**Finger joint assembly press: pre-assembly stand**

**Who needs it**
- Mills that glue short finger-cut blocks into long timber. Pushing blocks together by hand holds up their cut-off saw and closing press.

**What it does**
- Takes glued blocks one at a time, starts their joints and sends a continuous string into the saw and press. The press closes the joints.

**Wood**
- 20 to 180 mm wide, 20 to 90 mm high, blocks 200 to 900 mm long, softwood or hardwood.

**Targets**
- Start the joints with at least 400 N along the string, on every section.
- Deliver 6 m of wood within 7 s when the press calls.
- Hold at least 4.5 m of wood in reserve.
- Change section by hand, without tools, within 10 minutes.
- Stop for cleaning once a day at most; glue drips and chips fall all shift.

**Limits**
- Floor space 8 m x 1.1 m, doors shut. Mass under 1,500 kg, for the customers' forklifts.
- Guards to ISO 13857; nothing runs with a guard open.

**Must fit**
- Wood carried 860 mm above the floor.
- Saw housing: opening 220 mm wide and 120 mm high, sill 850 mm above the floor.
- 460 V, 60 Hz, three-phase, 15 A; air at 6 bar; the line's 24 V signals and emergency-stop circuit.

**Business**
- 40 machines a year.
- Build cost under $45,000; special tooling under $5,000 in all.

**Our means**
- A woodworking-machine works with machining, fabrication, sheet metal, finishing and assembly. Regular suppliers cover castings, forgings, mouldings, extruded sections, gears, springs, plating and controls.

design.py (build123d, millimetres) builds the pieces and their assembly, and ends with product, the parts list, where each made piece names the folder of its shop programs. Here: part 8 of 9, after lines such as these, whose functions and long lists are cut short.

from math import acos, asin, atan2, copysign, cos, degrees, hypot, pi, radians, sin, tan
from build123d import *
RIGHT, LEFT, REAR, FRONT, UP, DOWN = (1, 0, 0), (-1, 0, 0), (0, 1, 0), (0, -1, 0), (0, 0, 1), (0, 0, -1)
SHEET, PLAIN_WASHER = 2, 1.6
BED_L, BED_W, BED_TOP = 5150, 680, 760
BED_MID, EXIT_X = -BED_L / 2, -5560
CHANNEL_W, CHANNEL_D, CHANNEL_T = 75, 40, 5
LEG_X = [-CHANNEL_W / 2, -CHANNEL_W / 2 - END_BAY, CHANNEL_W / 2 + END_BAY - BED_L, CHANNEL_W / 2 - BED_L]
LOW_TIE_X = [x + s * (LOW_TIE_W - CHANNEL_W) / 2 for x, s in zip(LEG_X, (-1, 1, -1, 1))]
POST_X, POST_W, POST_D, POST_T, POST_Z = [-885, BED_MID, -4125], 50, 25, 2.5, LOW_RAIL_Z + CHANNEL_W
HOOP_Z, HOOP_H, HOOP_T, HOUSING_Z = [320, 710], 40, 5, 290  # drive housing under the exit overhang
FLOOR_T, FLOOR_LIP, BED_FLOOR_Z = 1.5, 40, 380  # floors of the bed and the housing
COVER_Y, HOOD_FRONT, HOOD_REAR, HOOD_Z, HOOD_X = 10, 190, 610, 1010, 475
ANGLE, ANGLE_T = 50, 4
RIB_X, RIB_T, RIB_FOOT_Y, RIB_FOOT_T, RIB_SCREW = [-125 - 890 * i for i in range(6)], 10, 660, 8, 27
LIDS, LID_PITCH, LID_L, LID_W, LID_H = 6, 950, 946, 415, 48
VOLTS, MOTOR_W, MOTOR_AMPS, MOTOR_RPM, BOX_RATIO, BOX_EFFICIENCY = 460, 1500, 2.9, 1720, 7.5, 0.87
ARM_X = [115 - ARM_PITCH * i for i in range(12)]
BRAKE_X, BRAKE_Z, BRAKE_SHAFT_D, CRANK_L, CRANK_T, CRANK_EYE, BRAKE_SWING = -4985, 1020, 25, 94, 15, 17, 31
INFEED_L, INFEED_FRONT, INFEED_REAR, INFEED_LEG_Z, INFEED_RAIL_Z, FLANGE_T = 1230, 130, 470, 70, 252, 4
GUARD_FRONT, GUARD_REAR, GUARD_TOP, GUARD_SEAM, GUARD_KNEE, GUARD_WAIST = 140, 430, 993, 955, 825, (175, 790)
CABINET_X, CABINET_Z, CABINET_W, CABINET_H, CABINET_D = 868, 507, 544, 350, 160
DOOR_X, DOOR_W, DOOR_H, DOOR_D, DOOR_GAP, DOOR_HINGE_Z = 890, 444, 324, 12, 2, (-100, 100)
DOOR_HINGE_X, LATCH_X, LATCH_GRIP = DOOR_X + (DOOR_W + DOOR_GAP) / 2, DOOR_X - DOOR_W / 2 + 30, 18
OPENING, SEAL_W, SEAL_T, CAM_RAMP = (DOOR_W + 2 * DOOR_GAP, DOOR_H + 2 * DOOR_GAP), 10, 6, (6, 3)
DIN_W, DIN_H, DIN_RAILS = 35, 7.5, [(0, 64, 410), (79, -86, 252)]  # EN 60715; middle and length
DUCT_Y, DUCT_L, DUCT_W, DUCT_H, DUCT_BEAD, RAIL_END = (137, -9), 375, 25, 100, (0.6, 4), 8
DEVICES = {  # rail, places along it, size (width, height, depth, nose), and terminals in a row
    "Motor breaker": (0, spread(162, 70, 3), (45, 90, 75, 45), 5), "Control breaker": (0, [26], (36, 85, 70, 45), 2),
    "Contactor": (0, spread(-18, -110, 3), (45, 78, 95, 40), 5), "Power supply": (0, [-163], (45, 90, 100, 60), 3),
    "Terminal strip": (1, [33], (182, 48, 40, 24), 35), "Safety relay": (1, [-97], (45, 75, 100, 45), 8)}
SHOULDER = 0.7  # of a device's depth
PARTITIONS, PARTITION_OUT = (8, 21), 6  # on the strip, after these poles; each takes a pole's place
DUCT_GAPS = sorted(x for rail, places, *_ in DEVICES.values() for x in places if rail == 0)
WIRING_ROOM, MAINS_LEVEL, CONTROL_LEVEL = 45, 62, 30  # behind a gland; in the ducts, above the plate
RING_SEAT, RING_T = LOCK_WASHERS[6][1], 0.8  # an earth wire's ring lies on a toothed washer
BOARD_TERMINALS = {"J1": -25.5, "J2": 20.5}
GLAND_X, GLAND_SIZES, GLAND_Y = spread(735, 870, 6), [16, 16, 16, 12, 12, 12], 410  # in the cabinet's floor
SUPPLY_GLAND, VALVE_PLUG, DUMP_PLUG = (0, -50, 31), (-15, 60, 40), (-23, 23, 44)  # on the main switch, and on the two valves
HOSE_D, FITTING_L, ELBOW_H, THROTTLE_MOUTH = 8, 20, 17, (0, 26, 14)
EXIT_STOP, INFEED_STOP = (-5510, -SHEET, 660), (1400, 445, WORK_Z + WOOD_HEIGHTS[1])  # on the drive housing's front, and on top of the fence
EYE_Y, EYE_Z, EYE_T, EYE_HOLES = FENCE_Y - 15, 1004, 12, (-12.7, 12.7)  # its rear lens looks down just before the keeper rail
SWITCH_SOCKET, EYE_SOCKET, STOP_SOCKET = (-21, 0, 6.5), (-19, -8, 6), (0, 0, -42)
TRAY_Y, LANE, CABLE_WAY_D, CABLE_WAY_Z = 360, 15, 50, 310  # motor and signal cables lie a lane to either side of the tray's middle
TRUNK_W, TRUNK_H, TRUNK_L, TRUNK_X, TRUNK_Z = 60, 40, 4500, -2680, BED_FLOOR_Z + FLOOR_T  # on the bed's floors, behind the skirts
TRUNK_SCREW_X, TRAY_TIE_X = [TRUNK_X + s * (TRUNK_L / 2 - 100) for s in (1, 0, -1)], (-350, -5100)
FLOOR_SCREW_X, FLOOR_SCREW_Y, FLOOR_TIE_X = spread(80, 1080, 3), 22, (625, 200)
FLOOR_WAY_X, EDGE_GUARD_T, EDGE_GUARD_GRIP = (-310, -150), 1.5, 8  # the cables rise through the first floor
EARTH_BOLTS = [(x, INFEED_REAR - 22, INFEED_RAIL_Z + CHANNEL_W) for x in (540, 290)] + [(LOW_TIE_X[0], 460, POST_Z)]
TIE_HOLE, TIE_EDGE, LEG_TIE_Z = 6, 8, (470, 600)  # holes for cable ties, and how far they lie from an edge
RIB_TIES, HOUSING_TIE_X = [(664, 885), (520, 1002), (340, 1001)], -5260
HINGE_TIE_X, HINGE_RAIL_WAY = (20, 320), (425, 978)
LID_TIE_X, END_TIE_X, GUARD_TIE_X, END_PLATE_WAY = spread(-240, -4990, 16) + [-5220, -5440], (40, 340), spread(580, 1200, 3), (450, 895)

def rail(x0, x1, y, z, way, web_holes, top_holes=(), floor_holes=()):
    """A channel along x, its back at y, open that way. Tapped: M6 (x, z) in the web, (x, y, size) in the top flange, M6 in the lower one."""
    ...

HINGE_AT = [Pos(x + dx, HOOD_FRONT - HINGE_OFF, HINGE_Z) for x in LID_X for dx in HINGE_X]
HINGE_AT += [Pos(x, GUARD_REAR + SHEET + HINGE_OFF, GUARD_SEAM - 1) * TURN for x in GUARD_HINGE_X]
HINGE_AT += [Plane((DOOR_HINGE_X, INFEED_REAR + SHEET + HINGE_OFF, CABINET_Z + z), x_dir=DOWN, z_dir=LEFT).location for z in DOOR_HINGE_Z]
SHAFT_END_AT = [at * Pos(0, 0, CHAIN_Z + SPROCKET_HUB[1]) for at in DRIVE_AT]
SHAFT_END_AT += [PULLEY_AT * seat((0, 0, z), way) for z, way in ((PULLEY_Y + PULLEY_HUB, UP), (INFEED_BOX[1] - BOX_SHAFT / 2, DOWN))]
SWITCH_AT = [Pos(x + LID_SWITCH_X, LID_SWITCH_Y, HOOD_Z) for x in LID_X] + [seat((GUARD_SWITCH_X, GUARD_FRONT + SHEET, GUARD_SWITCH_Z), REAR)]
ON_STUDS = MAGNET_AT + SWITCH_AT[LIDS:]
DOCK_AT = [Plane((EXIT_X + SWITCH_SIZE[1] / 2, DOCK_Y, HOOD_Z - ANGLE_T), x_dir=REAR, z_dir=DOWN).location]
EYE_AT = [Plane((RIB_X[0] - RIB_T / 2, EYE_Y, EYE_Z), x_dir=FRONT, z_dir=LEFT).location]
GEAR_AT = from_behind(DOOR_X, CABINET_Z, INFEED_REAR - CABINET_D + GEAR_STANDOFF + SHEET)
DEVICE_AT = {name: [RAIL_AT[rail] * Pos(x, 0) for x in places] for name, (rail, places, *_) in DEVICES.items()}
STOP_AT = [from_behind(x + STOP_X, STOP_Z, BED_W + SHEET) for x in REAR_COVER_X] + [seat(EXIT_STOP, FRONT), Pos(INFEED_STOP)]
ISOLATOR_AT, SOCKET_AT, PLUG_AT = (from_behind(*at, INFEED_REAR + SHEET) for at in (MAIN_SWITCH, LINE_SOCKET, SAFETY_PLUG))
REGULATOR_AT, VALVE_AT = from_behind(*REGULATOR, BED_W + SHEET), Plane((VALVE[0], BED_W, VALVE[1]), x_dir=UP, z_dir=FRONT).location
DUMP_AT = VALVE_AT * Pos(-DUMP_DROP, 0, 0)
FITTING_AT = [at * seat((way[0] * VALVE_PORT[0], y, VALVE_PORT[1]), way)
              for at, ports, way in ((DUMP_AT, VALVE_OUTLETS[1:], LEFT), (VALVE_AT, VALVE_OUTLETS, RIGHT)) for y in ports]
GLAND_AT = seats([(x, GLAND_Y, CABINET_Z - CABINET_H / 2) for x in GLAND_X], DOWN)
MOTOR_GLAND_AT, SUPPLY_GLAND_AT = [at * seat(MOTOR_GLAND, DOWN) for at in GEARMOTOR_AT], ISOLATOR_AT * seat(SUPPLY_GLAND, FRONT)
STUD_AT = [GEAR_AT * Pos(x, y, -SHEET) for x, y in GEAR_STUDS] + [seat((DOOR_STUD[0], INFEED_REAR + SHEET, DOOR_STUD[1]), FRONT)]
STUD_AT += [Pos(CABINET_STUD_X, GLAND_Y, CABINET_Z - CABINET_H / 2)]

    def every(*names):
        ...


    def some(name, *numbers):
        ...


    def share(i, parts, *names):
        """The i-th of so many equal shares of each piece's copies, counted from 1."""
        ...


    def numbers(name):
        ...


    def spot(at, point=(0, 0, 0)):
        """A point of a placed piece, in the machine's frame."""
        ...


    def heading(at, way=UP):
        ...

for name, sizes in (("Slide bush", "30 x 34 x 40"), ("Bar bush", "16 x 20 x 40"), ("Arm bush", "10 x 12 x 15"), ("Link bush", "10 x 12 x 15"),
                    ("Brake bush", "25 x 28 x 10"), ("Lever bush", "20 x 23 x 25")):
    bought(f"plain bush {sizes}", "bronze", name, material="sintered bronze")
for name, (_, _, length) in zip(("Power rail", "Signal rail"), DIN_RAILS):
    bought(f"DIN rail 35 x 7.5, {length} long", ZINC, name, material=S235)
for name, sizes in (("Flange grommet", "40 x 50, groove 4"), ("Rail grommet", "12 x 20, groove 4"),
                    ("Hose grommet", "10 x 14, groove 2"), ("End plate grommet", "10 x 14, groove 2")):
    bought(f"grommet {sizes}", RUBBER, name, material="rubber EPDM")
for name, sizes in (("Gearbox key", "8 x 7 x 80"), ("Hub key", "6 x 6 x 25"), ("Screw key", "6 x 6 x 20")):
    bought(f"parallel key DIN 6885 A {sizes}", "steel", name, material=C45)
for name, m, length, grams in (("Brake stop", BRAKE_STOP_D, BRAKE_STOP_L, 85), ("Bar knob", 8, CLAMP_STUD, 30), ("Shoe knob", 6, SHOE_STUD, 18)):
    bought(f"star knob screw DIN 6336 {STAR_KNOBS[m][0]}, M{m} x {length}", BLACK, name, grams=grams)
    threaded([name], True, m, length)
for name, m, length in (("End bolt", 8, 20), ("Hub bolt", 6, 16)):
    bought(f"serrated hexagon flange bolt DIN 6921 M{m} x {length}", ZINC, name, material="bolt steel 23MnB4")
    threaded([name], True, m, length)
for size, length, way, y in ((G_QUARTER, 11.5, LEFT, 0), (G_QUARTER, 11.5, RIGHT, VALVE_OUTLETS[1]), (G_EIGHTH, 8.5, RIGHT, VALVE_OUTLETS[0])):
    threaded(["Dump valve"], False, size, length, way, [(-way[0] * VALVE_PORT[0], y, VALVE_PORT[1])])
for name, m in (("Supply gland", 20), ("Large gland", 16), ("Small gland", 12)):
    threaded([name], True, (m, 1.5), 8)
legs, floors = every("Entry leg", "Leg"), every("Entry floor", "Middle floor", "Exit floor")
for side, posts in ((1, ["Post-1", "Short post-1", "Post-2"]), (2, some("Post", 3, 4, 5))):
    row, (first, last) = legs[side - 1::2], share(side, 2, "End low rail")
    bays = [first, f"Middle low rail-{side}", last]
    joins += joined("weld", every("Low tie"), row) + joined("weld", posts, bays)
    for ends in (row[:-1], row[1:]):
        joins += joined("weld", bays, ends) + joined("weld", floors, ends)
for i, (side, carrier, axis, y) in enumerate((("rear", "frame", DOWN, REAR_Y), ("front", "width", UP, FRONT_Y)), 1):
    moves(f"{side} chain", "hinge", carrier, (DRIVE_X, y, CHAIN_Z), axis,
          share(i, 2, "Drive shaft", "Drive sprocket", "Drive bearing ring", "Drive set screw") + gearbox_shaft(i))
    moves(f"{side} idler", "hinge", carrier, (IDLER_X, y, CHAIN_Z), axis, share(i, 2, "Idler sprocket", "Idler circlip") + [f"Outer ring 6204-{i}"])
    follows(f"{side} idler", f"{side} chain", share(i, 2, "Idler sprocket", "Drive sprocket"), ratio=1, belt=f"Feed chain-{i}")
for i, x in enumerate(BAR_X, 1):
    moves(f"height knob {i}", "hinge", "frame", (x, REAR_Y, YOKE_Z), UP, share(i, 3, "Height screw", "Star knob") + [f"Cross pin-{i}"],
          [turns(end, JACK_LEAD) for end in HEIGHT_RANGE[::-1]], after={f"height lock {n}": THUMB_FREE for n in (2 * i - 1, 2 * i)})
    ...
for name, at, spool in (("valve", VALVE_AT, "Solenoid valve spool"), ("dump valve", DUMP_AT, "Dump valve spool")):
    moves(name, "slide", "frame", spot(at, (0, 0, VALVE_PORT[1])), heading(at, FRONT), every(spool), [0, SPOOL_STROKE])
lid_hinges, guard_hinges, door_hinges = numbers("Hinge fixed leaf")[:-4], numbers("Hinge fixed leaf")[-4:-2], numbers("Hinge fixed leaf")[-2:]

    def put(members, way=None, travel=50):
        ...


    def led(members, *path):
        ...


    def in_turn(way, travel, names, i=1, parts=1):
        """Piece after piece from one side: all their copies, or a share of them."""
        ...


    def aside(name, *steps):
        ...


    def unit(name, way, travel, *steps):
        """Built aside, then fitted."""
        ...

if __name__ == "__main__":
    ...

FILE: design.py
    def shaft_end(i, way):
        return in_turn(way, 30, ("End washer", "End bolt"), i, len(SHAFT_END_AT))

    def bearing(series, i, way):
        return put([f"Inner ring {series}-{i}", f"Outer ring {series}-{i}"], way)

    def on_studs(i, copy, way):
        """A magnet or switch that comes from this side, on studs pressed in from the other."""
        studs, nuts = (share(i, len(ON_STUDS), name) for name in ("Switch stud", "Switch nut"))
        return [put(studs, [-v for v in way], 20), put([copy], way, 30), put(nuts, way, 30)]

    def earth_stud(n, way):
        return [put([f"Earth stud-{n}"], [-v for v in way], 20), put([f"Earth washer-{n}"], way, 20), put([f"Earth nut-{n}"], way, 20)]

    def stop_button_in(i):
        return [put([f"Stop button-{i}", f"Stop button head-{i}"], heading(STOP_AT[i - 1])), put([f"Panel nut-{i}"], heading(STOP_AT[i - 1], DOWN))]

    def hinges_on(hinges, way):
        screws = [copy for name in ("Fixed leaf screw", "Moving leaf screw") for i in hinges for copy in share(i, len(HINGE_AT), name)]
        return [*[put([f"Hinge fixed leaf-{i}", f"Hinge moving leaf-{i}"], way, 20) for i in hinges], put(screws, way, 20)]

    def beam_steps(i, tube, welded, guides, idler_guard):
        def own(*names):
            return share(i, 2, *names)

        return [put(every(tube)), put(own("Bearing plate"), DOWN), put(own("Beam cap"), RIGHT),
                *in_turn(DOWN, 50, ("Drive web", "Gearbox plate"), i, 2), *welded, *in_turn(UP, 50, ("Support strip", "Strip screw"), i, 2), *guides,
                put(own("Drive bearing housing", "Drive bearing ring"), FRONT, 150), led(own("Drive bearing bolt"), (0, 0, -50), (0, -150, 0)),
                put(own("Drive shaft"), UP, 380), put(own("Drive set screw"), REAR, 60), put([f"Hub key-{i}", f"Gearbox key-{i}"], RIGHT, 10),
                put(own("Drive sprocket"), UP), *shaft_end(i, UP),
                *unit(f"tensioner {i}", UP, 80, put(own("Tension slide")), put(own("Idler axle"), UP), put(own("Axle screw"), DOWN)),
                *in_turn(RIGHT, 50, ("Tension locknut", "Tension bolt"), i, 2),
                *unit(f"idler {i}", UP, 50, put(own("Idler sprocket")), bearing(6204, i, DOWN), put(own("Idler circlip"), DOWN)),
                *in_turn(UP, 50, ("Idler washer", "Idler screw", "Drive guard"), i, 2), *idler_guard, put(own("Slide bolt", "Drive guard screw"), UP)]

    order = [  # bed, infeed frame and feet
        put(every("Front top rail")), put(legs[::2], FRONT), put(share(1, 2, "End low rail", "Middle low rail"), FRONT),
        put(some("Post", 1, 2) + every("Short post"), FRONT), put(every("Screw plate", "Skirt lug", "Slipper bracket", "Tensioner bracket"), FRONT), put(every("Cover strip"), UP),
        *[step for i, floor in enumerate(floors, 1) for step in unit(f"floor {i}", REAR, 50, put([floor]), put([f"Tray nut-{i}"], DOWN, 20))],
        put(every("Low tie", "Cross member"), REAR), put(legs[1::2], REAR),
        put(share(2, 2, "End low rail", "Middle low rail") + every("Rear top rail"), REAR), put(some("Post", 3, 4, 5), REAR), put(every("Rib seat"), FRONT),
        put(every("Housing hoop"), LEFT), put(every("Housing floor"), DOWN, 100), put(every("Jack lug")[:-2], RIGHT, 100),
        put(["Edge guard-1"], RIGHT, 20), put(["Edge guard-2"], UP, 20), led(every("Cable tray"), (0, 0, 15), (BED_L, 0, 0)), put(every("Tray screw"), UP, 60),
        led(every("Tray lid"), (0, 0, 15), (BED_L, 0, 0)),
        *unit("infeed frame", RIGHT, 50, put(every("Infeed flange")), put(every("Infeed front rail", "Infeed front sill"), RIGHT),
              put(every("Infeed cross member"), REAR), put(every("Infeed rear rail", "Infeed rear sill"), REAR, 260),
              put(every("Infeed leg"), RIGHT, 100), put(share(1, 2, "Shelf nut"), REAR), put(share(2, 2, "Shelf nut"), FRONT),
              put(every("Infeed bulkhead"), RIGHT, 100), put(every("Infeed tie") + every("Jack lug")[-2:], RIGHT, 100),
              put(every("Motor base"), FRONT, 360), put(every("Infeed end panel"), RIGHT)),
        *[led(share(i, 2, "Flange nut"), (0, inward, 0), (0, 0, -80)) for i, inward in ((1, 80), (2, -80))],
        put(every("Flange screw"), RIGHT), put(every("Flange grommet"), RIGHT, 20),
        *unit("shelf", RIGHT, 50, put(every("Shelf")), put(every("Shelf gusset"), DOWN), put(every("Gusset foot"), LEFT)), put(every("Shelf screw"), RIGHT, 20)]
    for i in numbers("Foot plate"):
        order += unit(f"foot {i}", DOWN, 160, put([f"Foot plate-{i}"]), put([f"Foot stem-{i}"], UP))
    order += [
        *[put(every("Foot bolt")[first::2], way) for first, way in enumerate((FRONT, REAR))],
        put(every("Levelling bolt", "Long levelling bolt"), UP, 95), put(some("Earth washer", 6, 7), UP), put(some("Earth bolt", 1, 2), UP),
        *[led([copy], (0, 0, 30), (-150, 0, 0), (0, 300, 0)) for copy in ("Earth washer-8", "Earth bolt-3")]]

    hangers = in_turn(DOWN, 50, ("Nut hanger",)) + in_turn(REAR, 50, ("Screw roof",))
    pads = in_turn(DOWN, 50, ("Beam pad",))
    rod_blocks = [step for i in numbers("Rod block") for step in unit(f"rod block {i}", FRONT, 320, put([f"Rod block-{i}"]), put([f"Rod roof-{i}"], REAR))]
    rear_guides = [put(every("Chain guide"), UP), put(share(1, 3, "Guide screw") + share(2, 3, "Guide screw"), UP, 60)]
    pressers = [*in_turn(UP, 60, ("Pressure rail", "Pressure rail screw")), *in_turn(FRONT, 60, ("Side spring", "Return guide")), put(share(3, 3, "Guide screw"), UP, 60)]
    pinned_guard = unit("idler guard", UP, 50, put(["Idler guard-2"]), put(every("Funnel pin"), DOWN))
    order += [  # beams, width setting and chain drives
        *unit("front beam", UP, 300, *beam_steps(2, "Sliding beam", hangers, pressers, pinned_guard),
              put(every("Slide block"), DOWN), put(every("Slide block screw"), DOWN, 70), put(every("Grease nipple")[3:], LEFT),
              *[put(share(i, 2, name), way) for name in ("Slide bush", "Rod wiper") for i, way in ((1, FRONT), (2, REAR))],
              put(every("Guide rod"), REAR, 300), put(every("Stop collar"), REAR, 200), put(every("Rod set screw")[len(LEG_X):], UP),
              put(every("Pedestal"), REAR, 120), *rod_blocks, put(every("Rod set screw")[:len(LEG_X)], UP)),
        put(every("Rod block screw"), DOWN, 70), aside("rear beam", *beam_steps(1, "Fixed beam", pads, rear_guides, [put(["Idler guard-1"], UP)])),
        *unit("end plate", UP, 50, put(every("Entry end plate")), put(every("Cover nut")[8:], DOWN),
              put(every("End plate grommet"), RIGHT, 20)),
        put(every("Guard screw")[-2:], UP), put(["@rear beam"], UP, 300), led(every("Pedestal screw"), (0, 0, -200), (-150, 0, 0), (0, 400, 0)),
        *[put(share(i, 3, "Screw bearing housing", "Screw bearing ring"), REAR) for i in (1, 2, 3)], put(every("Screw bearing bolt"), REAR),
        put(some("Tie sprocket", 1, 2) + ["Sprocket spacer-2"], DOWN, 100), put(some("Tie sprocket", 3, 4) + ["Sprocket spacer-1"], DOWN, 100)]
    for i, (screw, keys, path) in enumerate((("Handwheel screw-1", [1], [(0, 750, 0)]), ("Middle screw-1", [2, 3], [(0, 300, 0), (80, 0, 0), (0, 450, 0)]),
                                             ("Handwheel screw-2", [4], [(0, 750, 0)])), 1):
        order += [aside(f"screw {i}", put([screw]), put(some("Screw key", *keys), RIGHT), put([f"Width nut-{i}"], REAR, 150)), led([f"@screw {i}"], *path)]
    order += [
        led(every("Ring set screw"), (0, 0, 30), (-100, 0, 0), (0, 100, 0)), put(every("Nut screw"), FRONT),
        led(every("Grease nipple")[:3], (0, 0, -50), (-100, 0, 0), (0, 500, 0)),
        put(every("Chain slipper"), REAR), put(every("Slipper axle"), REAR, 90), put(every("Slipper nut"), FRONT),
        {"put": every("Tie chain"), "in_place": "threaded"},
        led(every("Motor roof"), (12, 0, 0), (0, 0, -150), (-700, 0, 0)), led(every("Motor roof screw"), (30, 0, 0), (0, -150, 0), (0, 0, 300)),
        *[led(share(i, 3, "Gearmotor", "Gearmotor output"), (0, 0, -116), (0, 25, 0), (-700, 0, 0)) for i in (1, 2)],
        led(every("Gearbox bolt")[:-4], (0, 0, 27), (0, -120, 0), (-300, 0, 0)),
        put(some("Large gland", 4, 5), DOWN),
        {"put": every("Feed chain"), "in_place": "threaded"}]

    order += [  # brake
        *unit("brake stand", UP, 100, put(every("Brake base")), put(every("Brake column"), UP), put(every("Brake cheek"), UP, 100), put(every("Link boss"), FRONT),
              put(["Brake bush-1"], FRONT), put(["Brake bush-2"], REAR), put(every("Brake crank"), LEFT, 80), put(every("Crank spacer"), UP),
              *unit("lever", FRONT, 150, put(every("Brake shaft")), put(every("Brake lever"), FRONT), put(every("Lever bush"), FRONT)),
              put(every("Crank pin"), list(Vector(LEFT).rotate(Axis.Y, BRAKE_SWING / 2))),
              *unit("link", FRONT, 50, put(every("Brake link")), put(every("Link bush"), FRONT)),
              put(["Link screw-2"], FRONT),
              *unit("carrier", FRONT, 60, put(every("Carrier lug")), *in_turn(FRONT, 60, ("Shoe carrier", "Carrier pin")),
                    put(every("Brake shoe"), DOWN), put(every("Shoe knob"), UP)),
              put(["Link screw-1"], REAR), put(every("Carrier clip"), LEFT, 30)),
        put(every("Stop scale"), UP, 100), put(["Brake bolt-2"], UP, 100),
        *unit("anchor", UP, 50, put(every("Anchor foot")), put(every("Cylinder anchor"), UP)), led(some("Brake bolt", 1, 3, 4), (0, 0, 60), (0, 100, 0), (0, 0, 200)),
        put(every("Brake stop"), RIGHT, 100), put(["Thumb screw-1"], FRONT, 20),
        led(every("Brake cylinder", "Brake cylinder rod"), (0, 0, 48), (-60, 0, 0), (0, 0, 100)),
        put(every("Clevis pin", "Fork pin"), FRONT, 70), put(every("Clevis clip", "Fork clip"), UP, 25), put(every("Throttle"), UP)]

    order += in_turn(UP, 50, ("Bar stand", "Stand screw"))  # hold-downs
    for i in numbers("Roller bar"):
        order += [*unit(f"jack {i}", UP, 50, put([f"Jack base-{i}"]), put(share(i, 3, "Jack post"), UP), put(share(i, 3, "Post screw"), DOWN)),
                  put(share(i, 3, "Jack base screw"), UP),
                  *unit(f"bar {i}", UP, 150, put([f"Roller bar-{i}"]), put(share(i, 3, "Bar bush"), UP), put([f"Height screw-{i}"], UP, 100))]
    order += [*in_turn(UP, 50, ("Jack yoke", "Yoke screw", "Star knob")), put(every("Cross pin")[:3], RIGHT, 28),
              *in_turn(UP, 50, ("Spring plate", "Pivot block", "Clamp block")), put(every("Pivot block screw"), UP, 80), put(every("Bar knob"), REAR),
              put(every("Arm spring"), UP)]
    for i in numbers("Roller arm"):
        order += unit(f"arm {i}", UP, 100, put([f"Hold down wheel-{i}"]), bearing(608, i, FRONT),
                      *in_turn(REAR, 50, ("Roller arm",), i, len(ARM_X)), *in_turn(FRONT, 50, ("Wheel screw", "Arm bush"), i, len(ARM_X)))
    order += [put(every("Shoulder screw"), FRONT), put(every("Stop screw"), UP, 60), *in_turn(FRONT, 50, ("Keeper rail", "Keeper screw")),
              *in_turn(UP, 60, ("Width rule", "Rule screw"))]

    order += [  # conveyor, cabinet and washer
        *unit("conveyor", UP, 260, put(every("Slider plate")), put(every("Conveyor spacer"), DOWN),
              *unit("fence", REAR, 50, put(every("Fence side")), put(every("Fence"), FRONT), put(every("Stop bracket"), REAR)),
              put(share(2, 2, "Spacer screw"), REAR), bearing(6204, 4, REAR), put(every("Head roller"), FRONT, 330),
              *unit("tail", RIGHT, 80, put(every("Tail roller")), bearing(6004, 1, FRONT), put(every("Tail axle"), REAR, 260), bearing(6004, 2, REAR)),
              put(every("Conveyor side"), FRONT), put(share(1, 2, "Spacer screw"), FRONT), bearing(6204, 3, FRONT), {"put": every("Infeed belt"), "in_place": "threaded"},
              *in_turn(FRONT, 50, ("Bearing cap", "Cap screw"), 1, 2), *in_turn(REAR, 50, ("Bearing cap", "Cap screw"), 2, 2),
              *in_turn(FRONT, 30, ("Tracking block", "Tracking block screw"), 1, 2), *in_turn(REAR, 30, ("Tracking block", "Tracking block screw"), 2, 2),
              put(every("Tracking locknut"), LEFT, 20), put(every("Tracking screw"), LEFT, 70), put(every("Funnel post"), UP), *stop_button_in(5)),
        put(every("Conveyor screw"), DOWN, 70),
        *unit("infeed drive", FRONT, 420, put(share(3, 3, "Gearmotor", "Gearmotor output")),
              *unit("pulley shaft", REAR, 130, put(every("Pulley shaft")), put(["Gearbox key-3", "Hub key-3"], RIGHT)),
              *shaft_end(4, FRONT), put(["Large gland-6"], REAR)),
        put(every("Gearbox bolt")[-4:], DOWN), *in_turn(DOWN, 50, ("Infeed floor", "Floor screw")),
        aside("switchgear", put(every("Mounting plate")), put(every("Board standoff"), FRONT), *[step for n in (1, 2, 3) for step in earth_stud(n, REAR)],
              put(every("Power rail", "Signal rail", "Wiring duct", "Interface board"), REAR),
              put(every("Rail screw", "Board screw"), REAR, 80), put(every(*DEVICES), REAR)),
        aside("back", put(every("Infeed back panel")), put(every("Cover nut")[4:8] + share(2, 4, "Hinge nut"), FRONT),
              put(every("Door frame"), FRONT), *unit("cabinet", FRONT, 50, put(every("Cabinet")), put(every("Plate standoff"), FRONT), *earth_stud(5, UP)),
              put(every("Door seal"), REAR), put(every("Main switch", "Main switch knob"), REAR),
              led(share(1, 4, "Unit screw"), (0, -30, 0), (150, 0, 0), (0, 200, 0)), put(every("Supply gland"), DOWN), put(every("Line socket", "Safety plug"), REAR),
              led(some("Large gland nut", 4, 5), (0, -30, 0), (150, 0, 0), (0, 200, 0))),
        led(["@back"], (0, 170, 0), (20, 0, 0), (0, 300, 0)), put(every("Infeed back screw"), REAR),
        *[led([copy], (0, 0, -12), (0, -165, 0), (0, 0, 150), (0, -200, 0)) for copy in every("Large gland")[:3] + every("Small gland")],
        led(every("Large gland nut")[:3] + every("Small gland nut"), (0, 0, 60), (0, 200, 0)), put(["@switchgear"], REAR, 200), put(every("Plate screw"), REAR, 200),
        put(every("Duct cover"), REAR, 100),
        put(["Hub key-4"], RIGHT, 10), put(every("Motor pulley", "Roller pulley"), REAR), *shaft_end(3, REAR),
        *in_turn(REAR, 30, ("Hub washer", "Hub bolt"), 3, 3), {"put": every("V belt"), "in_place": "wound"},
        *unit("belt guard", REAR, 220, put(every("Belt guard")), put(every("Belt guard floor"), DOWN)), put(every("Belt guard screw"), REAR),
        *in_turn(UP, 50, ("Pulley guard", "Pulley guard screw")),
        aside("door", put(every("Cabinet door")), put(share(4, 4, "Hinge nut"), FRONT), put(every("Latch housing", "Latch insert"), REAR),
              put(["Panel nut-6"], FRONT), *in_turn(FRONT, 50, ("Latch cam", "Latch screw")), *earth_stud(4, FRONT)),
        {**led(["@door"], (30, 0, 0), (0, 100, 0)), "turn": {"at": (DOOR_X - OPENING[0] / 2 + SEAL_W, INFEED_REAR + SHEET - LATCH_GRIP, CABINET_Z), "axis": UP, "angle": 5}},
        *hinges_on(door_hinges, REAR),
        *unit("washer", FRONT, 360, put(every("Wash tank")), put(["Tank end-1"], LEFT), put(["Tank end-2"], RIGHT), put(every("Handle plate", "Handle bail"), FRONT),
              *in_turn(UP, 50, ("Squeegee", "Squeegee bar")), put(every("Squeegee screw"), RIGHT),
              *in_turn(REAR, 50, ("Drain socket", "Drain plug")), put(every("Brush"), UP, 150), put(every("Brush axle"), FRONT, 340), put(["Cross pin-4"], RIGHT, 30),
              *[step for i, way in ((1, FRONT), (2, REAR)) for step in in_turn(way, 50, ("Brush block", "Brush block washer", "Brush block screw"), i, 2)],
              put(share(1, 2, "Brush block nut"), REAR, 15), put(share(2, 2, "Brush block nut"), FRONT, 15))]

    order += [  # hood, air and skin
        *unit("hood frame", UP, 320, put(every("Lid rail")), put(every("Hood rib"), FRONT, 120), put(every("Rib foot"), DOWN), put(every("Hinge rail"), FRONT, 60),
              *in_turn(LEFT, 50, ("Exit end plate", "Exit collar")), *in_turn(RIGHT, 100, ("Hood baffle", "Hood end bar")), put(every("Width pointer"), UP),
              led(every("Dock switch"), (30, 0, 0), (0, 0, -300)), put(every("Dock switch screw"), DOWN, 30)),
        put(every("Rib screw"), UP), put(every("Photo sensor"), LEFT), put(every("Sensor screw"), LEFT, 30), put(every("Rail grommet"), FRONT, 20),
        put(every("Lid switch")[:LIDS], UP, 30), put(every("Switch screw"), UP, 30)]
    for i in numbers("Rear cover"):
        order += unit(f"rear cover {i}", UP, 300, put([f"Rear cover-{i}"]), *stop_button_in(i))
    order += [
        *in_turn(UP, 50, ("Exit top", "Hood screw")), put(every("Rear cover screw"), REAR), put(every("End plate screw"), RIGHT),
        *in_turn(REAR, 50, ("Back panel", "Back panel screw")),
        aside("air panel", put(every("Drive housing back")), put(every("Filter regulator", "Hose grommet"), REAR), put(share(2, 4, "Unit screw"), FRONT),
              put(every("Air inlet"), LEFT), put(every("Air elbow"), RIGHT),
              *unit("valve", FRONT, 50, put(every("Solenoid valve", "Solenoid valve spool")), put(some("Silencer", 1, 2), DOWN), put(every("Air nipple"), DOWN),
                    put(every("Dump valve", "Dump valve spool"), DOWN), put(["Air fitting-1", "Silencer-3"], DOWN), put(some("Air fitting", 2, 3), UP)),
              put(share(2, 2, "Unit screw"), REAR)),
        *unit("drive housing", LEFT, 420, put(every("Drive housing")), *stop_button_in(4)), put(["@air panel"], REAR, 220),
        *[put(share(i, 3, "Housing screw"), way) for i, way in enumerate((FRONT, REAR, LEFT), 1)],
        led(every("Infeed panel"), (0, -40, 0), (20, 0, 0), (0, -200, 0)),
        *unit("tray", FRONT, 200, put(every("Chain tray")), put(every("Chain tray end"), RIGHT)), put(every("Infeed panel screw"), FRONT),
        *unit("guard", UP, 260, put(every("Guard side")), put(every("Guard cheek"), LEFT), put(every("Guard end"), RIGHT), put(every("Guard back"), LEFT),
              put(share(1, 4, "Hinge nut"), FRONT), *on_studs(len(ON_STUDS), every("Lid switch")[-1], REAR)),
        put(every("Guard screw")[:-2], UP, 15), led(every("Funnel guide"), (0, 0, 25), (0, 50, 0), (1250, 0, 0)), put(every("Funnel clip"), LEFT, 20)]
    for i, (cover, *cheeks) in enumerate((("Entry cover", "Entry cheek"), ("First middle cover",), ("Second middle cover",), ("Exit cover",)), 1):
        order += unit(f"cover {i}", FRONT, 200, put(every(cover)), put([f"Cover nut-{i}"], REAR), *in_turn(RIGHT, 50, cheeks))
    order += [put(every("Cover shim"), FRONT)]
    for i in numbers("Raised cover"):
        order += unit(f"raised {i}", FRONT, 200, put([f"Raised cover-{i}"]), put(share(i, 2, "Raised cheek"), DOWN))
    order += in_turn(FRONT, 50, ("Cover screw", "Middle skirt"))
    for i, name in enumerate(("Entry skirt", "Exit skirt"), 1):
        order += unit(name, FRONT, 80, put(every(name)), put([f"Recess ledge-{i}"], REAR), put([f"Recess cheek-{i}"], FRONT))
    order += [put(every("Skirt screw", "Spindle lock"), FRONT, 60), put(every("Spindle lock screw"), FRONT), put(every("Clamp lever"), LEFT, 20),
              put(some("Screw key", 5, 6), RIGHT, 10), *[put(some(name, 1, 2), FRONT) for name in ("Handwheel", "Hub washer", "Hub bolt")]]
    for i in numbers("Lid"):
        order += unit(f"lid {i}", UP, 80, put([f"Lid-{i}"]), put([f"Hinge strip-{i}"], DOWN), put([f"Lid handle-{i}"], REAR),
                      *in_turn(UP, 20, ("Glazing rubber", "Pane"), i, LIDS), *on_studs(i, f"Lid magnet-{i}", FRONT))
    order += [
        *hinges_on(lid_hinges, FRONT),
        *unit("guard lid", UP, 50, put(every("Guard lid")), put(share(3, 4, "Hinge nut"), FRONT), *on_studs(LIDS + 1, every("Lid magnet")[-1], DOWN)),
        *hinges_on(guard_hinges, REAR),
        put(every("Wood string"), RIGHT, 7100), put(every("Wood block"), RIGHT, 1450)]

    # ---- Wiring
    # Mains: 3 x 460 V 60 Hz and earth, 9 A, fused at 15 A on site. Supply -> main switch -> Line side -> safety contactor K0 (Contactor-1)
    #   -> Load side -> K1 for the chains (Contactor-2) and K2 for the infeed (Contactor-3) -> breakers Q1 to Q3 -> terminal strip.
    # Motors: rear chain on K1 and Q2, front chain on K1 and Q3, infeed on K2 and Q1; 2.9 A each, by Motor cables. Each brake is fed from its motor's
    #   terminals, and stops the drive 0.2 s after a lid leaves its switch.
    # 24 V, 2.5 A: control breaker -> power supply -> Controls -> the interface board's fuse T2A. Its 0 V is earthed.
    # Five stop buttons, seven lid switches and the dock switch, by Field loom, and the line's emergency stop, on pins 1 to 4 of the safety plug:
    #   in series in both channels of the safety relay. Two of its contacts stop the line, on pins 5 to 8. The third feeds K0 and, through the
    #   auxiliary contacts of Q1 to Q3, the board; so any breaker that trips stops all drives. It is reset through the contactors' break contacts.
    # Line socket, by Line leads, from the line's desk: RESET; START, held until ON answers, which the board latches until a stop, a trip or loss of air,
    #   so a reset starts nothing; RUN, high while the press calls for wood, so the pads don't rub while it waits; CLEAR, which lifts the shoe to run
    #   the bed empty. To the desk: ON and LINE_FULL.
    # Dump valve, on AIR from J2.7: START fills the brake softly, and any stop or open lid vents it. Its pressure switch, set to 2.5 bar, gives AIR back
    #   as ON, which alone holds the latch and feeds the drives.
    # Brake valve, on J1.4: at rest it presses the shoe down, so a stop starts no stroke; it is fed only during CLEAR.
    # Air: 6 bar from the plant -> filter-regulator -> Air feed -> dump valve -> brake valve -> Brake hose and Lift hose -> throttles -> cylinder.
    # Every wire in the cabinet's ducts is insulated for 600 V; the leads of the M12 plug and socket stay out of them. Two wires in a screw terminal
    #   share a twin ferrule, and each push-in clamp has one wire.
    harnesses, PHASES, BREAKERS, PE = [], ("L1", "L2", "L3"), ("Q1", "Q2", "Q3"), "green-yellow"
    M12_COLOURS = ("white", "brown", "green", "yellow", "grey", "pink", "blue", "red")

    def free(*via, **words):
        return {"via": via, **words}

    def dressed(*via, **words):
        """Bent by hand along its points, and cut to suit."""
        steps = [item for step in via[:-1] for item in ([step, 0] if isinstance(step, str) else [step])]
        return {"via": [*steps, via[-1]], "dressed": True, **words}

    def harness(name, after, ends, holds, runs, **lines):
        harnesses.append({"name": name, "after": after, "ends": ends, "holds": holds, "runs": runs, **lines})

    def end(copy, by, at, point=(0, 0, 0), out=UP, **words):
        return {"on": copy, "by": by, "at": spot(at, point), "out": heading(at, out), **words}

    def tie(copy, at, along=LEFT):
        return {"tie": copy, "at": at, "along": along}

    def stuck(copy, at, along=LEFT):
        """An adhesive tie mount."""
        return {"by": "glue", "on": copy, "at": at, "along": along}

    def gripped(copy, at):
        return {"by": copy, "at": spot(at, (0, 0, 8)), "along": heading(at)}

    def gear(u, v, w):
        return spot(GEAR_AT, (u, v, w))

    def terminals(name, n, side, *poles):
        """Ferrules in a rail device's upper (1) or lower (-1) row, whose poles count from the main switch's side. The strip takes them from the front."""
        at, ((width, height, depth, nose), count) = DEVICE_AT[name][n - 1], DEVICES[name][2:]
        v, w, out = ((height + nose) / 4, SHOULDER * depth, UP) if name == "Terminal strip" else (height / 2, depth / 2, (0, side, 0))

        def mouth(pole):
            place = pole + sum(pole > last for last in PARTITIONS)
            return (width * (0.5 - (place - 0.5) / count), side * v, DIN_H + w)

        return end(f"{name}-{n}", "ferrule", at, mouth((min(poles) + max(poles)) / 2), out, pins={str(pole): spot(at, mouth(pole)) for pole in poles})

    def strip(side, group):
        return terminals("Terminal strip", 1, side, *POLES[group])

    def before(terminal, y):
        return (terminal["at"][0], y, terminal["at"][2])

    def ducted(n, level, ends, drops):
        """Breakouts and runs of a trunk in duct n, so far above the plate. drops: where along the duct each end leaves it."""
        holds = {f"by {name}": {"at": gear(u, DUCT_Y[n - 1], level), "along": RIGHT} for name, u in drops.items()}
        runs = [{**dressed(*holds), "in": f"Wiring duct-{n}"}]
        for name, u in drops.items():
            arch = [gear(u, DUCT_Y[1] - DUCT_W, level), before(ends[name], GLAND_Y - 15)] if ends[name].get("on") == "Terminal strip-1" else []
            runs.append(dressed(f"by {name}", *arch, name))
        return holds, runs

    def on_stud(n, out):
        return end(f"Earth stud-{n}", "ring M6", STUD_AT[n - 1], (0, 0, SHEET + RING_SEAT), out, row=heading(STUD_AT[n - 1]))

    def under_bolt(n, out):
        return end(f"Earth bolt-{n}", "ring M6", Pos(EARTH_BOLTS[n - 1]), (0, 0, RING_SEAT), out, row=UP)

    def three_phase(nets, a, b, size, amps, first=1):
        return [[net, f"{a}.{i + 1}", f"{b}.{i + first}", f"{size} mm2 600 V black", amps] for i, net in enumerate(nets)]

    def behind(device):
        return [f"{device} {phase}" for phase in PHASES]

    def cores(nets, amps, poles="1234", pins="1234"):
        return [list(core) for core in zip([*nets, "PE"], map(str, poles), pins, ("brown", "black", "grey", PE), (amps, amps, amps, 0))]

    # The terminal strip. Its earth poles 12, 16, 20 and 21 grip the rail; a comb joins 23, 25 and 28 (GND)
    POLES = {"line": range(1, 9), "XQ1": range(9, 13), "XQ2": range(13, 17), "XQ3": range(17, 21), "earth": [21], "air": range(22, 27), "signals": range(27, 34)}
    MAINS_AMPS = 3 * MOTOR_AMPS + 0.3
    gap = dict(zip(("supply", "K2", "K1", "K0", "F", "Q3", "Q2", "Q1"), DUCT_GAPS))

    def switchgear(side):
        return {**{f"Q{n}": terminals("Motor breaker", n, side, 1, 2, 3) for n in numbers("Motor breaker")}, "F": terminals("Control breaker", 1, side, 1, 2),
                **{f"K{n - 1}": terminals("Contactor", n, side, 1, 2, 3) for n in numbers("Contactor")}}

    def switch_terminals(y, **words):
        return end("Main switch-1", "ferrule", ISOLATOR_AT, (0, y, SUPPLY_GLAND[2]), DOWN, after="Plate screw-1", **words)

    # Mains. The mounting plate is wired on the bench, and joined to the main switch in the cabinet
    x, y, _ = spot(SUPPLY_GLAND_AT)
    harness("Supply", "Infeed back screw-1",
            {"switch": end("Main switch-1", "ferrule", SUPPLY_GLAND_AT, (0, 0, -WIRING_ROOM), pitch=6, row=RIGHT),
             "mains": {"by": "open", "at": (x - 400, y + 350, 5), "out": RIGHT}},
            {"gland": gripped("Supply gland-1", SUPPLY_GLAND_AT)}, [free("switch", 48, "gland", 970, (x, y + 100, 300), (x - 120, y + 310, 40), "mains")],
            cables=[{"kind": "4x2.5 cable", "d": 9.6, "from": "mains", "to": "switch", "cores": cores(PHASES, MAINS_AMPS)}])

    upper, lower, beyond = *DUCT_Y, DUCT_L / 2 + 18
    ends = {"switch": switch_terminals(7, pitch=5, row=RIGHT), **switchgear(1)}
    holds, runs = ducted(1, MAINS_LEVEL, ends, {name: gap[name] for name in ("Q1", "Q2", "Q3", "F", "K0", "K1")})
    harness("Line side", "Safety relay-1", ends, holds,
            [dressed("switch", spot(ISOLATOR_AT, (0, 7, -40)), gear(beyond + 10, upper, MAINS_LEVEL), "by Q1"), *runs,
             dressed("by K1", gear(gap["K2"] + 9, upper, MAINS_LEVEL), "K2")],
            wires=[*three_phase(PHASES, "switch", "K0", 2.5, MAINS_AMPS), *three_phase(PHASES[:2], "K0", "F", 2.5, 0.3),
                   *[wire for k, q in (("K2", "Q1"), ("K1", "Q2"), ("K1", "Q3")) for wire in three_phase(behind(k), k, q, 2.5, MOTOR_AMPS)]])

    ends = {"switch": switch_terminals(0), **switchgear(-1), "supply": terminals("Power supply", 1, -1, 1, 2, 3), "plate": on_stud(1, REAR),
            **{f"X{q}": strip(1, f"X{q}") for q in BREAKERS}}
    holds, runs = ducted(2, MAINS_LEVEL, ends, {"Q1": gap["Q1"], "XQ1": gap["Q2"] + 9, "Q2": gap["Q2"], "XQ2": gap["Q2"] - 9, "XQ3": gap["Q3"] + 9,
                                                **{name: gap[name] for name in ("Q3", "F", "K0", "K1", "K2")}, "supply": gap["supply"] + 8})
    harness("Load side", "Safety relay-1", ends, holds,
            [dressed("switch", spot(ISOLATOR_AT, (0, 0, -30)), gear(beyond + 10, lower, MAINS_LEVEL), "by Q1"), *runs,
             dressed("by supply", gear(gap["supply"] - 8, lower - DUCT_W, MAINS_LEVEL - 8), spot(STUD_AT[0], (0, 24, 6)), "plate")],
            wires=[*three_phase(behind("K0"), "K0", "K1", 2.5, 2 * MOTOR_AMPS), *three_phase(behind("K0"), "K0", "K2", 2.5, MOTOR_AMPS),
                   *three_phase(behind("F")[:2], "F", "supply", 1.5, 0.3),
                   *[wire for q in BREAKERS for wire in three_phase(behind(q), q, f"X{q}", 1.5, MOTOR_AMPS, POLES[f"X{q}"][0])],
                   *[["PE", a, b, f"2.5 mm2 600 V {PE}"] for a, b in (("switch.1", "XQ3.20"), ("XQ2.16", "supply.3"), ("XQ1.12", "plate.1"))]])

    # 24 V. A contactor's pole 4 is its break contact, and pole 5 its coil; a breaker's upper poles 4 and 5 are its auxiliary contact
    ends = {**{f"K{n - 1}{row}": terminals("Contactor", n, side, 4, 5) for row, side in (("", 1), (" foot", -1)) for n in numbers("Contactor")},
            **{q: terminals("Motor breaker", n, 1, 4, 5) for n, q in enumerate(BREAKERS, 1)},
            "supply": terminals("Power supply", 1, 1, 1, 2, 3), "relay": terminals("Safety relay", 1, 1, 2, 3, 4, 5, 6),  # A1, A2, S34, 13, 14
            "channels": terminals("Safety relay", 1, -1, *range(1, 9)),  # S11, S12, S21, S22, 23, 24, 33, 34
            **{ref: {"board": "Interface board-1", "ref": ref, "out": UP} for ref in BOARD_TERMINALS},
            "plug": end("Safety plug-1", "lead", PLUG_AT, (0, 0, -10), DOWN, pitch=1.5, after="Plate screw-1"),
            "line": strip(1, "line"), "signals": strip(1, "signals"), "air": strip(1, "air"), "earth": strip(1, "earth")}
    top_holds, top_runs = ducted(1, CONTROL_LEVEL, ends, {**{name: gap[name] - 10 for name in ("Q2", "Q3", "K0", "K1", "K2")}, "supply": gap["supply"]})
    holds, runs = ducted(2, CONTROL_LEVEL, ends, {"K2 foot": gap["K2"] - 10, "J1": gap["K2"], "K1 foot": gap["K1"] - 10, "J2": gap["K1"], "K0 foot": gap["K0"] - 10,
                                                  "relay": gap["K0"], "air": gap["Q3"] - 4, "earth": gap["Q3"] + 10})
    holds.update({f"by {name}": {"at": gear(13, v, CONTROL_LEVEL), "along": UP} for name, v in (("signals", -52), ("plug", -125))})
    harness("Controls", "Safety relay-1", ends, {**top_holds, **holds},
            [dressed("Q1", gear(gap["Q1"] - 10, upper, CONTROL_LEVEL), "by Q2"), *top_runs,
             dressed("by supply", *[gear(-beyond, v, CONTROL_LEVEL) for v in DUCT_Y], "by K2 foot", cover="spiral"), *runs,
             dressed("by relay", *[gear(u, v, CONTROL_LEVEL) for u, v in ((-8, -32), (13, -38))], "by signals", "by plug",
                     *[gear(u, -148, CONTROL_LEVEL) for u in (13, -14)], "channels", cover="ties"),
             dressed("by earth", *[gear(gap["Q1"], v, CONTROL_LEVEL) for v in (lower, lower - DUCT_W)], before(ends["line"], GLAND_Y - 15), "line"),
             dressed("by signals", gear(16, -52, 70), before(ends["signals"], GLAND_Y - 15), "signals"),
             dressed("by plug", gear(40, -125, 14), gear(beyond, -122, 14), before(ends["plug"], GLAND_Y - 60), "plug", cover="grey sleeve")],
            wires=[["GND>PE", "supply.3", "earth.21", f"0.75 mm2 600 V {PE}"], *[[net, a, b, "0.75 mm2 600 V blue", amps] for net, a, b, amps in (
                ("+24V_IN", "supply.1", "J1.6", 1.15), ("+24V", "J2.8", "relay.2", 0.2), ("+24V", "J2.8", "relay.5", 0.95), ("+24V", "relay.2", "line.1", 0.1),
                ("GND", "supply.2", "J1.5", 0.1), ("GND", "supply.2", "signals.28", 1), ("GND", "air.25", "relay.3", 0.2), ("GND", "line.3", "relay.3", 0.1),
                ("GND", "air.23", "K0 foot.5", 0.6), ("GND", "K0 foot.5", "K1 foot.5", 0.4), ("GND", "K1 foot.5", "K2 foot.5", 0.2),
                ("SAFE", "relay.6", "K0.5", 0.95), ("SAFE", "K0.5", "Q3.5", 0.75), ("Q3 IN", "Q3.4", "Q2.5", 0.75), ("Q2 IN", "Q2.4", "Q1.5", 0.75),
                ("READY", "Q1.4", "J1.3", 0.75), ("DRIVES", "J1.1", "K2.5", 0.4), ("DRIVES", "K2.5", "K1.5", 0.2), ("VALVE", "J1.4", "air.22", 0.13),
                ("AIR", "J2.7", "air.24", 0.75), ("ON", "air.26", "J2.6", 0.6),
                ("FEED", "J1.2", "signals.27", 0.04), ("FULL", "signals.29", "J2.2", 0.02), ("LINE_FULL", "J2.1", "line.4", 0.05),
                ("RUN", "line.2", "J2.3", 0.02), ("CLEAR", "line.6", "J2.4", 0.02), ("START", "line.7", "J2.5", 0.02), ("ON", "J2.6", "line.8", 0.05),
                ("RESET", "line.5", "K0 foot.4", 0.02), ("K0 OFF", "K0.4", "K1.4", 0.02), ("K1 OFF", "K1 foot.4", "K2 foot.4", 0.02),
                ("K2 OFF", "K2.4", "relay.4", 0.02), ("S11", "channels.1", "signals.30", 0.03), ("S21", "channels.3", "signals.32", 0.03))],
                *[[net, f"plug.{i}", pole, f"0.25 mm2 {colour}", 0.03] for i, (colour, (net, pole)) in enumerate(zip(M12_COLOURS, (
                    ("S1 LINE", "signals.31"), ("S12", "channels.2"), ("S2 LINE", "signals.33"), ("S22", "channels.4"),
                    ("OUT 23", "channels.5"), ("OUT 24", "channels.6"), ("OUT 33", "channels.7"), ("OUT 34", "channels.8"))), 1)]])

    ends = {"socket": end("Line socket-1", "lead", SOCKET_AT, (0, 0, -10), DOWN, pitch=1.5), "line": strip(-1, "line")}
    harness("Line leads", "Plate screw-1", ends, {}, [dressed("socket", *[before(at, GLAND_Y - 15) for at in ends.values()], "line", cover="ties")],
            wires=[[net, f"socket.{i}", f"line.{i}", f"0.25 mm2 {colour}", 0.05] for i, (net, colour) in enumerate(
                zip(("+24V", "RUN", "GND", "LINE_FULL", "RESET", "CLEAR", "START", "ON"), M12_COLOURS), 1)])

    # Earth: door, cabinet, infeed frame and bed, each wire on a stud or bolt of its own
    harness("Door earth", "Earth nut-2", {"plate": on_stud(2, FRONT), "door": {**on_stud(4, FRONT), "after": "Moving leaf screw-44"}}, {},
            [free("plate", 300, (1072, 345, 370), (1050, 400, 365), (1045, 440, 400), "door")], wires=[["PE", "plate.1", "door.1", f"2.5 mm2 flex {PE}"]])
    harness("Cabinet earth", "Earth nut-3", {"plate": on_stud(3, (0.8, -0.6, 0)), "cabinet": {**on_stud(5, RIGHT), "after": "Plate screw-1"}}, {},
            [dressed("plate", spot(STUD_AT[2], (40, -30, 6)), spot(STUD_AT[4], (45, 0, 6)), "cabinet")], wires=[["PE", "plate.1", "cabinet.1", f"2.5 mm2 {PE}"]])
    harness("Infeed earth", "Safety relay-1", {"earth": strip(-1, "earth"), "sill": {**under_bolt(1, RIGHT), "after": "Plate screw-1", "fitted_in_place": True}},
            {"gland 4": {**gripped("Small gland-1", GLAND_AT[3]), "after": "Plate screw-1"}},
            [free("earth", 105, "gland 4", 368, (780, 420, 262), (660, 424, 275), (600, 420, 325), "sill")],
            cables=[{"kind": "1x4 cable", "d": 6, "from": "earth", "to": "sill", "cores": [["PE", "21", "1", PE]]}])
    harness("Bed earth", "Earth bolt-3", {"sill": under_bolt(2, FRONT), "bed": under_bolt(3, FRONT)}, {"web": stuck("Infeed rear sill-1", (110, 462, 290))},
            [dressed("sill", (290, 405, 331), (280, 405, 295), (240, 462, 290), "web", (80, 462, 290),
                     *[(x, TRAY_Y, CABLE_WAY_Z + 15) for x in (30, -18)], (-28, 380, 348), *[(LOW_TIE_X[0], 410, z) for z in (348, POST_Z + 4)], "bed")],
            wires=[["PE", "sill.1", "bed.1", f"4 mm2 {PE}"]])

    # Along the machine: motors in one lane, signals and the valve in the other
    def lane(side, lift):
        """The ties of one lane: on the infeed's floor and the drive housing's, and on the bed's at both ends of the trunking."""
        y = TRAY_Y + side * LANE
        return ({**{f"floor {i}": tie("Infeed floor-1", (x, y, INFEED_RAIL_Z + lift + 2)) for i, x in enumerate(FLOOR_TIE_X, 1)},
                 "housing": tie("Housing floor-1", (HOUSING_TIE_X, y, HOOP_Z[0] - HOOP_H / 2 + FLOOR_T + lift))},
                {f"tray {i}": tie(floor, (x, y, TRUNK_Z + 2 + lift)) for i, (floor, x) in enumerate(zip(floors[::2], TRAY_TIE_X), 1)})

    def trunked(side, lift, **words):
        mouths = [(TRUNK_X + s * (TRUNK_L / 2 + 10), TRAY_Y + side * LANE, TRUNK_Z + 1 + lift) for s in (1, -1)]
        return {**dressed("tray 1", *mouths, "tray 2", **words), "in": "Cable tray-1"}

    (holds, tray), ends, runs, floor_way = lane(1, 8), {}, [], sum(FLOOR_WAY_X) / 2
    for n, (motor, drop) in enumerate(((3, 156), (1, 182), (2, 208)), 1):
        far = MOTOR_GLAND_AT[motor - 1]
        ends.update({f"XQ{n}": strip(-1, f"XQ{n}"), f"motor {n}": end(f"Gearmotor-{motor}", "ferrule", far, (0, 0, -WIRING_ROOM), pitch=6)})
        holds.update({f"gland {n}": gripped(f"Large gland-{n}", GLAND_AT[n - 1]), f"motor gland {n}": gripped(f"Large gland-{3 + motor}", far)})
        runs += [free(f"XQ{n}", 105, f"gland {n}", drop, "floor 1"), free(f"motor gland {n}", 48, f"motor {n}")]
    harness("Motor cables", "Plate screw-1", ends, {**holds, **tray},
            [*runs, free("floor 1", 391, (470, 385, 285), (355, 435, 358), "motor gland 1"),
             free("floor 1", 430, "floor 2", 572, (0, TRAY_Y + 9, CABLE_WAY_Z - 2), (floor_way, TRAY_Y + LANE, BED_FLOOR_Z), "tray 1"), trunked(1, 8),
             free("tray 2", 197, (-BED_L, TRAY_Y + LANE, TRUNK_Z + 12), "housing", 455, (-5340, 450, 320), (-5345, 620, 410), "motor gland 2"),
             free("housing", 470, (-5350, 330, 340), (-5310, 210, 360), (-5240, 190, 430), "motor gland 3")],  # a loop that follows the width setting
            cables=[{"kind": "4x1.5 flexible cable", "d": 8, "from": f"X{q}", "to": f"motor {n}", "cores": cores(behind(q), MOTOR_AMPS, POLES[f"X{q}"], pins)}
                    for n, (q, pins) in enumerate(zip(BREAKERS, ("1234", "2134", "1234")), 1)])  # the rear motor turns the other way

    def sleeved(*via):
        return dressed(*via, cover="grey sleeve")

    ends = {"air": strip(-1, "air"), "signals": strip(-1, "signals"), "valve": end("Solenoid valve-1", "M8 3", VALVE_AT, VALVE_PLUG, LEFT),
            "dump": end("Dump valve-1", "M12 4", DUMP_AT, DUMP_PLUG, LEFT),
            **{f"lid {i}": end(f"Lid switch-{i}", "M8 4", at, SWITCH_SOCKET, LEFT) for i, at in enumerate(SWITCH_AT, 1)},
            **{f"stop {i}": end(f"Stop button-{i}", "M12 4", at, STOP_SOCKET, DOWN, exit=way) for i, (at, way) in enumerate(zip(STOP_AT, (UP, UP, UP, DOWN, LEFT)), 1)},
            "dock": end("Dock switch-1", "M8 4", DOCK_AT[0], SWITCH_SOCKET, LEFT), "eye": end("Photo sensor-1", "M8 4", EYE_AT[0], EYE_SOCKET, LEFT)}
    ends["lid 7"]["after"] = "Guard screw-1"
    ends["stop 5"].update(after="Guard screw-1", fitted_in_place=True)
    on_leg, on_rail = (LEG_X[0] - CHANNEL_W / 2 - 4, BED_W - CHANNEL_D + 2), (HOOD_REAR + 4, HOOD_Z - ANGLE + 2)
    rib_x, rib_y, rib_z, hinge_y = RIB_X[0] + RIB_T / 2 + 4, RIB_TIES[0][0] + 9, EYE_Z + EYE_SOCKET[1] - 3, HOOD_FRONT + ANGLE - 2
    (holds, tray), branch_x, on_floor = lane(-1, 4), TRAY_TIE_X[0] - 45, TRUNK_Z + 4
    holds.update({"gland 5": gripped("Small gland-2", GLAND_AT[4]), "gland 6": gripped("Small gland-3", GLAND_AT[5]),
                  "bed floor 1": stuck("Entry floor-1", (branch_x, 520, on_floor), REAR), "bed floor 2": stuck("Entry floor-1", (-220, on_leg[1], on_floor), RIGHT),
                  **{f"leg {i}": tie("Entry leg-2", (*on_leg, z), UP) for i, z in enumerate(LEG_TIE_Z, 1)},
                  "rib": tie("Hood rib-1", (rib_x, rib_y, RIB_TIES[0][1]), UP), **{f"rib {i}": tie("Hood rib-1", (rib_x, RIB_TIES[i][0], rib_z), FRONT) for i in (1, 2)},
                  **{f"hinge rail {i}": tie("Hinge rail-1", (x, hinge_y, HOOD_Z - ANGLE_T - 3)) for i, x in enumerate(HINGE_TIE_X, 1)}})
    rail, runs = {f"rail {i}": tie("Lid rail-1", (x, *on_rail)) for i, x in enumerate(LID_TIE_X, 1)}, []

    def breakout(name, x):
        rail[f"by {name}"] = {"at": (x, *on_rail), "along": LEFT}
        return f"by {name}"

    def under_rail(start, finish):
        return [(x, y, HOOD_Z - ANGLE - 10) for x, y in ((start, on_rail[0]), (finish, HOOD_REAR - 15))]

    for i in numbers("Lid"):
        x, y, z = ends[f"lid {i}"]["at"]
        past_edge = [(x - 62, HOOD_REAR - ANGLE - 10, level) for level in (z - 20, z)]
        runs += [sleeved(f"rail {3 * i - 2}", *under_rail(x + 50, x + 25), *past_edge, (x - 52, y, z), f"lid {i}")]
    for i in numbers("Rear cover"):
        x = ends[f"stop {i}"]["at"][0]
        runs += [free(breakout(f"stop {i}", x - 40), 175, (x - 80, 630, 945), (x - 40, 640, 930), f"stop {i}", cover="grey sleeve")]
    x, (dock_x, dock_y, dock_z), (way_y, way_z) = RIB_X[0] - RIB_T / 2 - 4, ends["dock"]["at"], END_PLATE_WAY
    end_ties = {f"end rail {i}": tie("Lid rail-1", (at, *on_rail)) for i, at in enumerate(END_TIE_X, 1)}
    guard_ties = {f"guard {i}": {**tie("Guard back-1", (at, GUARD_REAR + SHEET + 3, way_z)), "after": "Guard screw-1"} for i, at in enumerate(GUARD_TIE_X, 1)}
    holds.update({"eye tie": tie("Hood rib-1", (x, RIB_TIES[1][0], rib_z), FRONT), **end_ties, **guard_ties,
                  "by stop 5": {"at": (rib_x, 645, 935), "along": FRONT}, "by valves": {"at": (-5265, 638, 390), "along": UP},
                  **{f"hoop {i}": stuck("Housing hoop-1", (EXIT_X + SHEET + HOOP_T + 3, y, HOOP_Z[0] + 10), FRONT) for i, y in ((1, 290), (2, 70))}})
    runs += [
        sleeved(breakout("eye", x - 15), *under_rail(x - 30, x - 25), (x, 545, rib_z), "eye tie", "eye"),
        sleeved(f"rail {len(LID_TIE_X)}", *under_rail(dock_x + 70, dock_x + 45), *[(dock_x + dx, dock_y - 70, dock_z) for dx in (45, 0)], "dock"),
        sleeved("housing", (-5480, TRAY_Y - LANE, 308), (-5545, 330, 335), "hoop 1", "hoop 2", (-5545, 40, 350), (EXIT_STOP[0], 65, 450), "stop 4"),
        sleeved("by stop 5", (rib_x + 40, *on_rail), *end_ties, *under_rail(END_TIE_X[1] + 35, END_TIE_X[1] + 60), (430, way_y + 30, way_z), (455, way_y, way_z), (510, way_y, way_z),
                *guard_ties, "stop 5")]
    trunks = [
        free("air", 112, "gland 5", 272, "floor 1", cover="grey sleeve"),
        free("signals", 108, "gland 6", 302, "floor 1", 430, "floor 2", 572,
             (0, TRAY_Y - 10, CABLE_WAY_Z - 4), (floor_way, TRAY_Y - LANE, BED_FLOOR_Z), "tray 1", cover="grey sleeve"),
        trunked(-1, 4, cover="grey sleeve"),
        free("tray 2", 197, (-BED_L, TRAY_Y - LANE, TRUNK_Z + 8), "housing", cover="grey sleeve"),
        sleeved("housing", (-5300, TRAY_Y - LANE, 312), (-5305, 380, 345), (-5275, 600, 345), (-5265, 638, 360), "by valves", "valve"),
        sleeved("by valves", (*ends["dump"]["at"][:2], 440), "dump"),
        sleeved("tray 1", (branch_x, TRAY_Y - LANE, on_floor + 4), (branch_x, TRAY_Y + LANE, on_floor + 45), (branch_x, 450, on_floor), "bed floor 1",
                (branch_x, on_leg[1], on_floor), "bed floor 2", (*on_leg, on_floor), "leg 1", "leg 2", (*on_leg, 640),
                (rib_x, 632, 675), (rib_x, 632, 790), (rib_x, rib_y, 850), "rib", (rib_x, rib_y, 920), "by stop 5", (rib_x + 12, *on_rail),
                *sorted(rail, key=lambda name: -rail[name]["at"][0])),
        sleeved("rib", (rib_x + 6, 660, 915), (rib_x, 590, 945), (rib_x, 545, rib_z), "rib 1", "rib 2", (rib_x, hinge_y, rib_z), "hinge rail 1", "hinge rail 2",
                *[(HINGE_RAIL_WAY[0], y, HINGE_RAIL_WAY[1]) for y in (hinge_y, 175)], (HINGE_RAIL_WAY[0], *ends["lid 7"]["at"][1:]), "lid 7")]
    wires = [[net, f"signals.{pole}", f"eye.{pin}", f"0.25 mm2 {colour}", 0.04]
             for net, pole, pin, colour in (("FEED", 27, 1, "brown"), ("GND", 28, 3, "blue"), ("FULL", 29, 4, "black"))]  # IEC 60947-5-2 pins
    wires += [[net, f"air.{pole}", pin, f"0.5 mm2 {colour}", amps] for pole, (net, pin, colour, amps) in zip(POLES["air"], (
        ("VALVE", "valve.1", "orange", 0.13), ("GND", "valve.3", "blue", 0.13), ("AIR", "dump.1", "brown", 0.75), ("GND", "dump.3", "blue", 0.13), ("ON", "dump.4", "black", 0.6)))]
    guards = ["stop 4", "lid 7", "stop 5"]
    guards += sorted((name for name in ends if name.startswith(("lid", "stop", "dock")) and name not in guards), key=lambda name: -ends[name]["at"][0])
    for channel, pin, colour in (("S1", 1, "white"), ("S2", 3, "violet")):
        chain = [f"signals.{29 + pin}", *[f"{name}.{pin + k}" for name in guards for k in (0, 1)], f"signals.{30 + pin}"]
        nets = [f"{channel}1", *[f"{channel} {name}" for name in guards[:-1]], f"{channel} LINE"]
        wires += [[net, a, b, f"0.25 mm2 {colour}", 0.03] for net, a, b in zip(nets, chain[::2], chain[1::2])]
    harness("Field loom", "Switch screw-12", ends, {**holds, **tray, **rail}, trunks + runs, wires=wires)

    # Air
    def hose(name, after, source, sink, *way):
        harness(name, after, {"in": source, "out": sink}, {}, [free("in", *way, "out")], cables=[{"kind": f"PU hose {HOSE_D}x6", "d": HOSE_D, "from": "in", "to": "out"}])

    valve_ports = [end(f"Air fitting-{i}", "fitting", at, (0, 0, FITTING_L)) for i, at in enumerate(FITTING_AT, 1)]
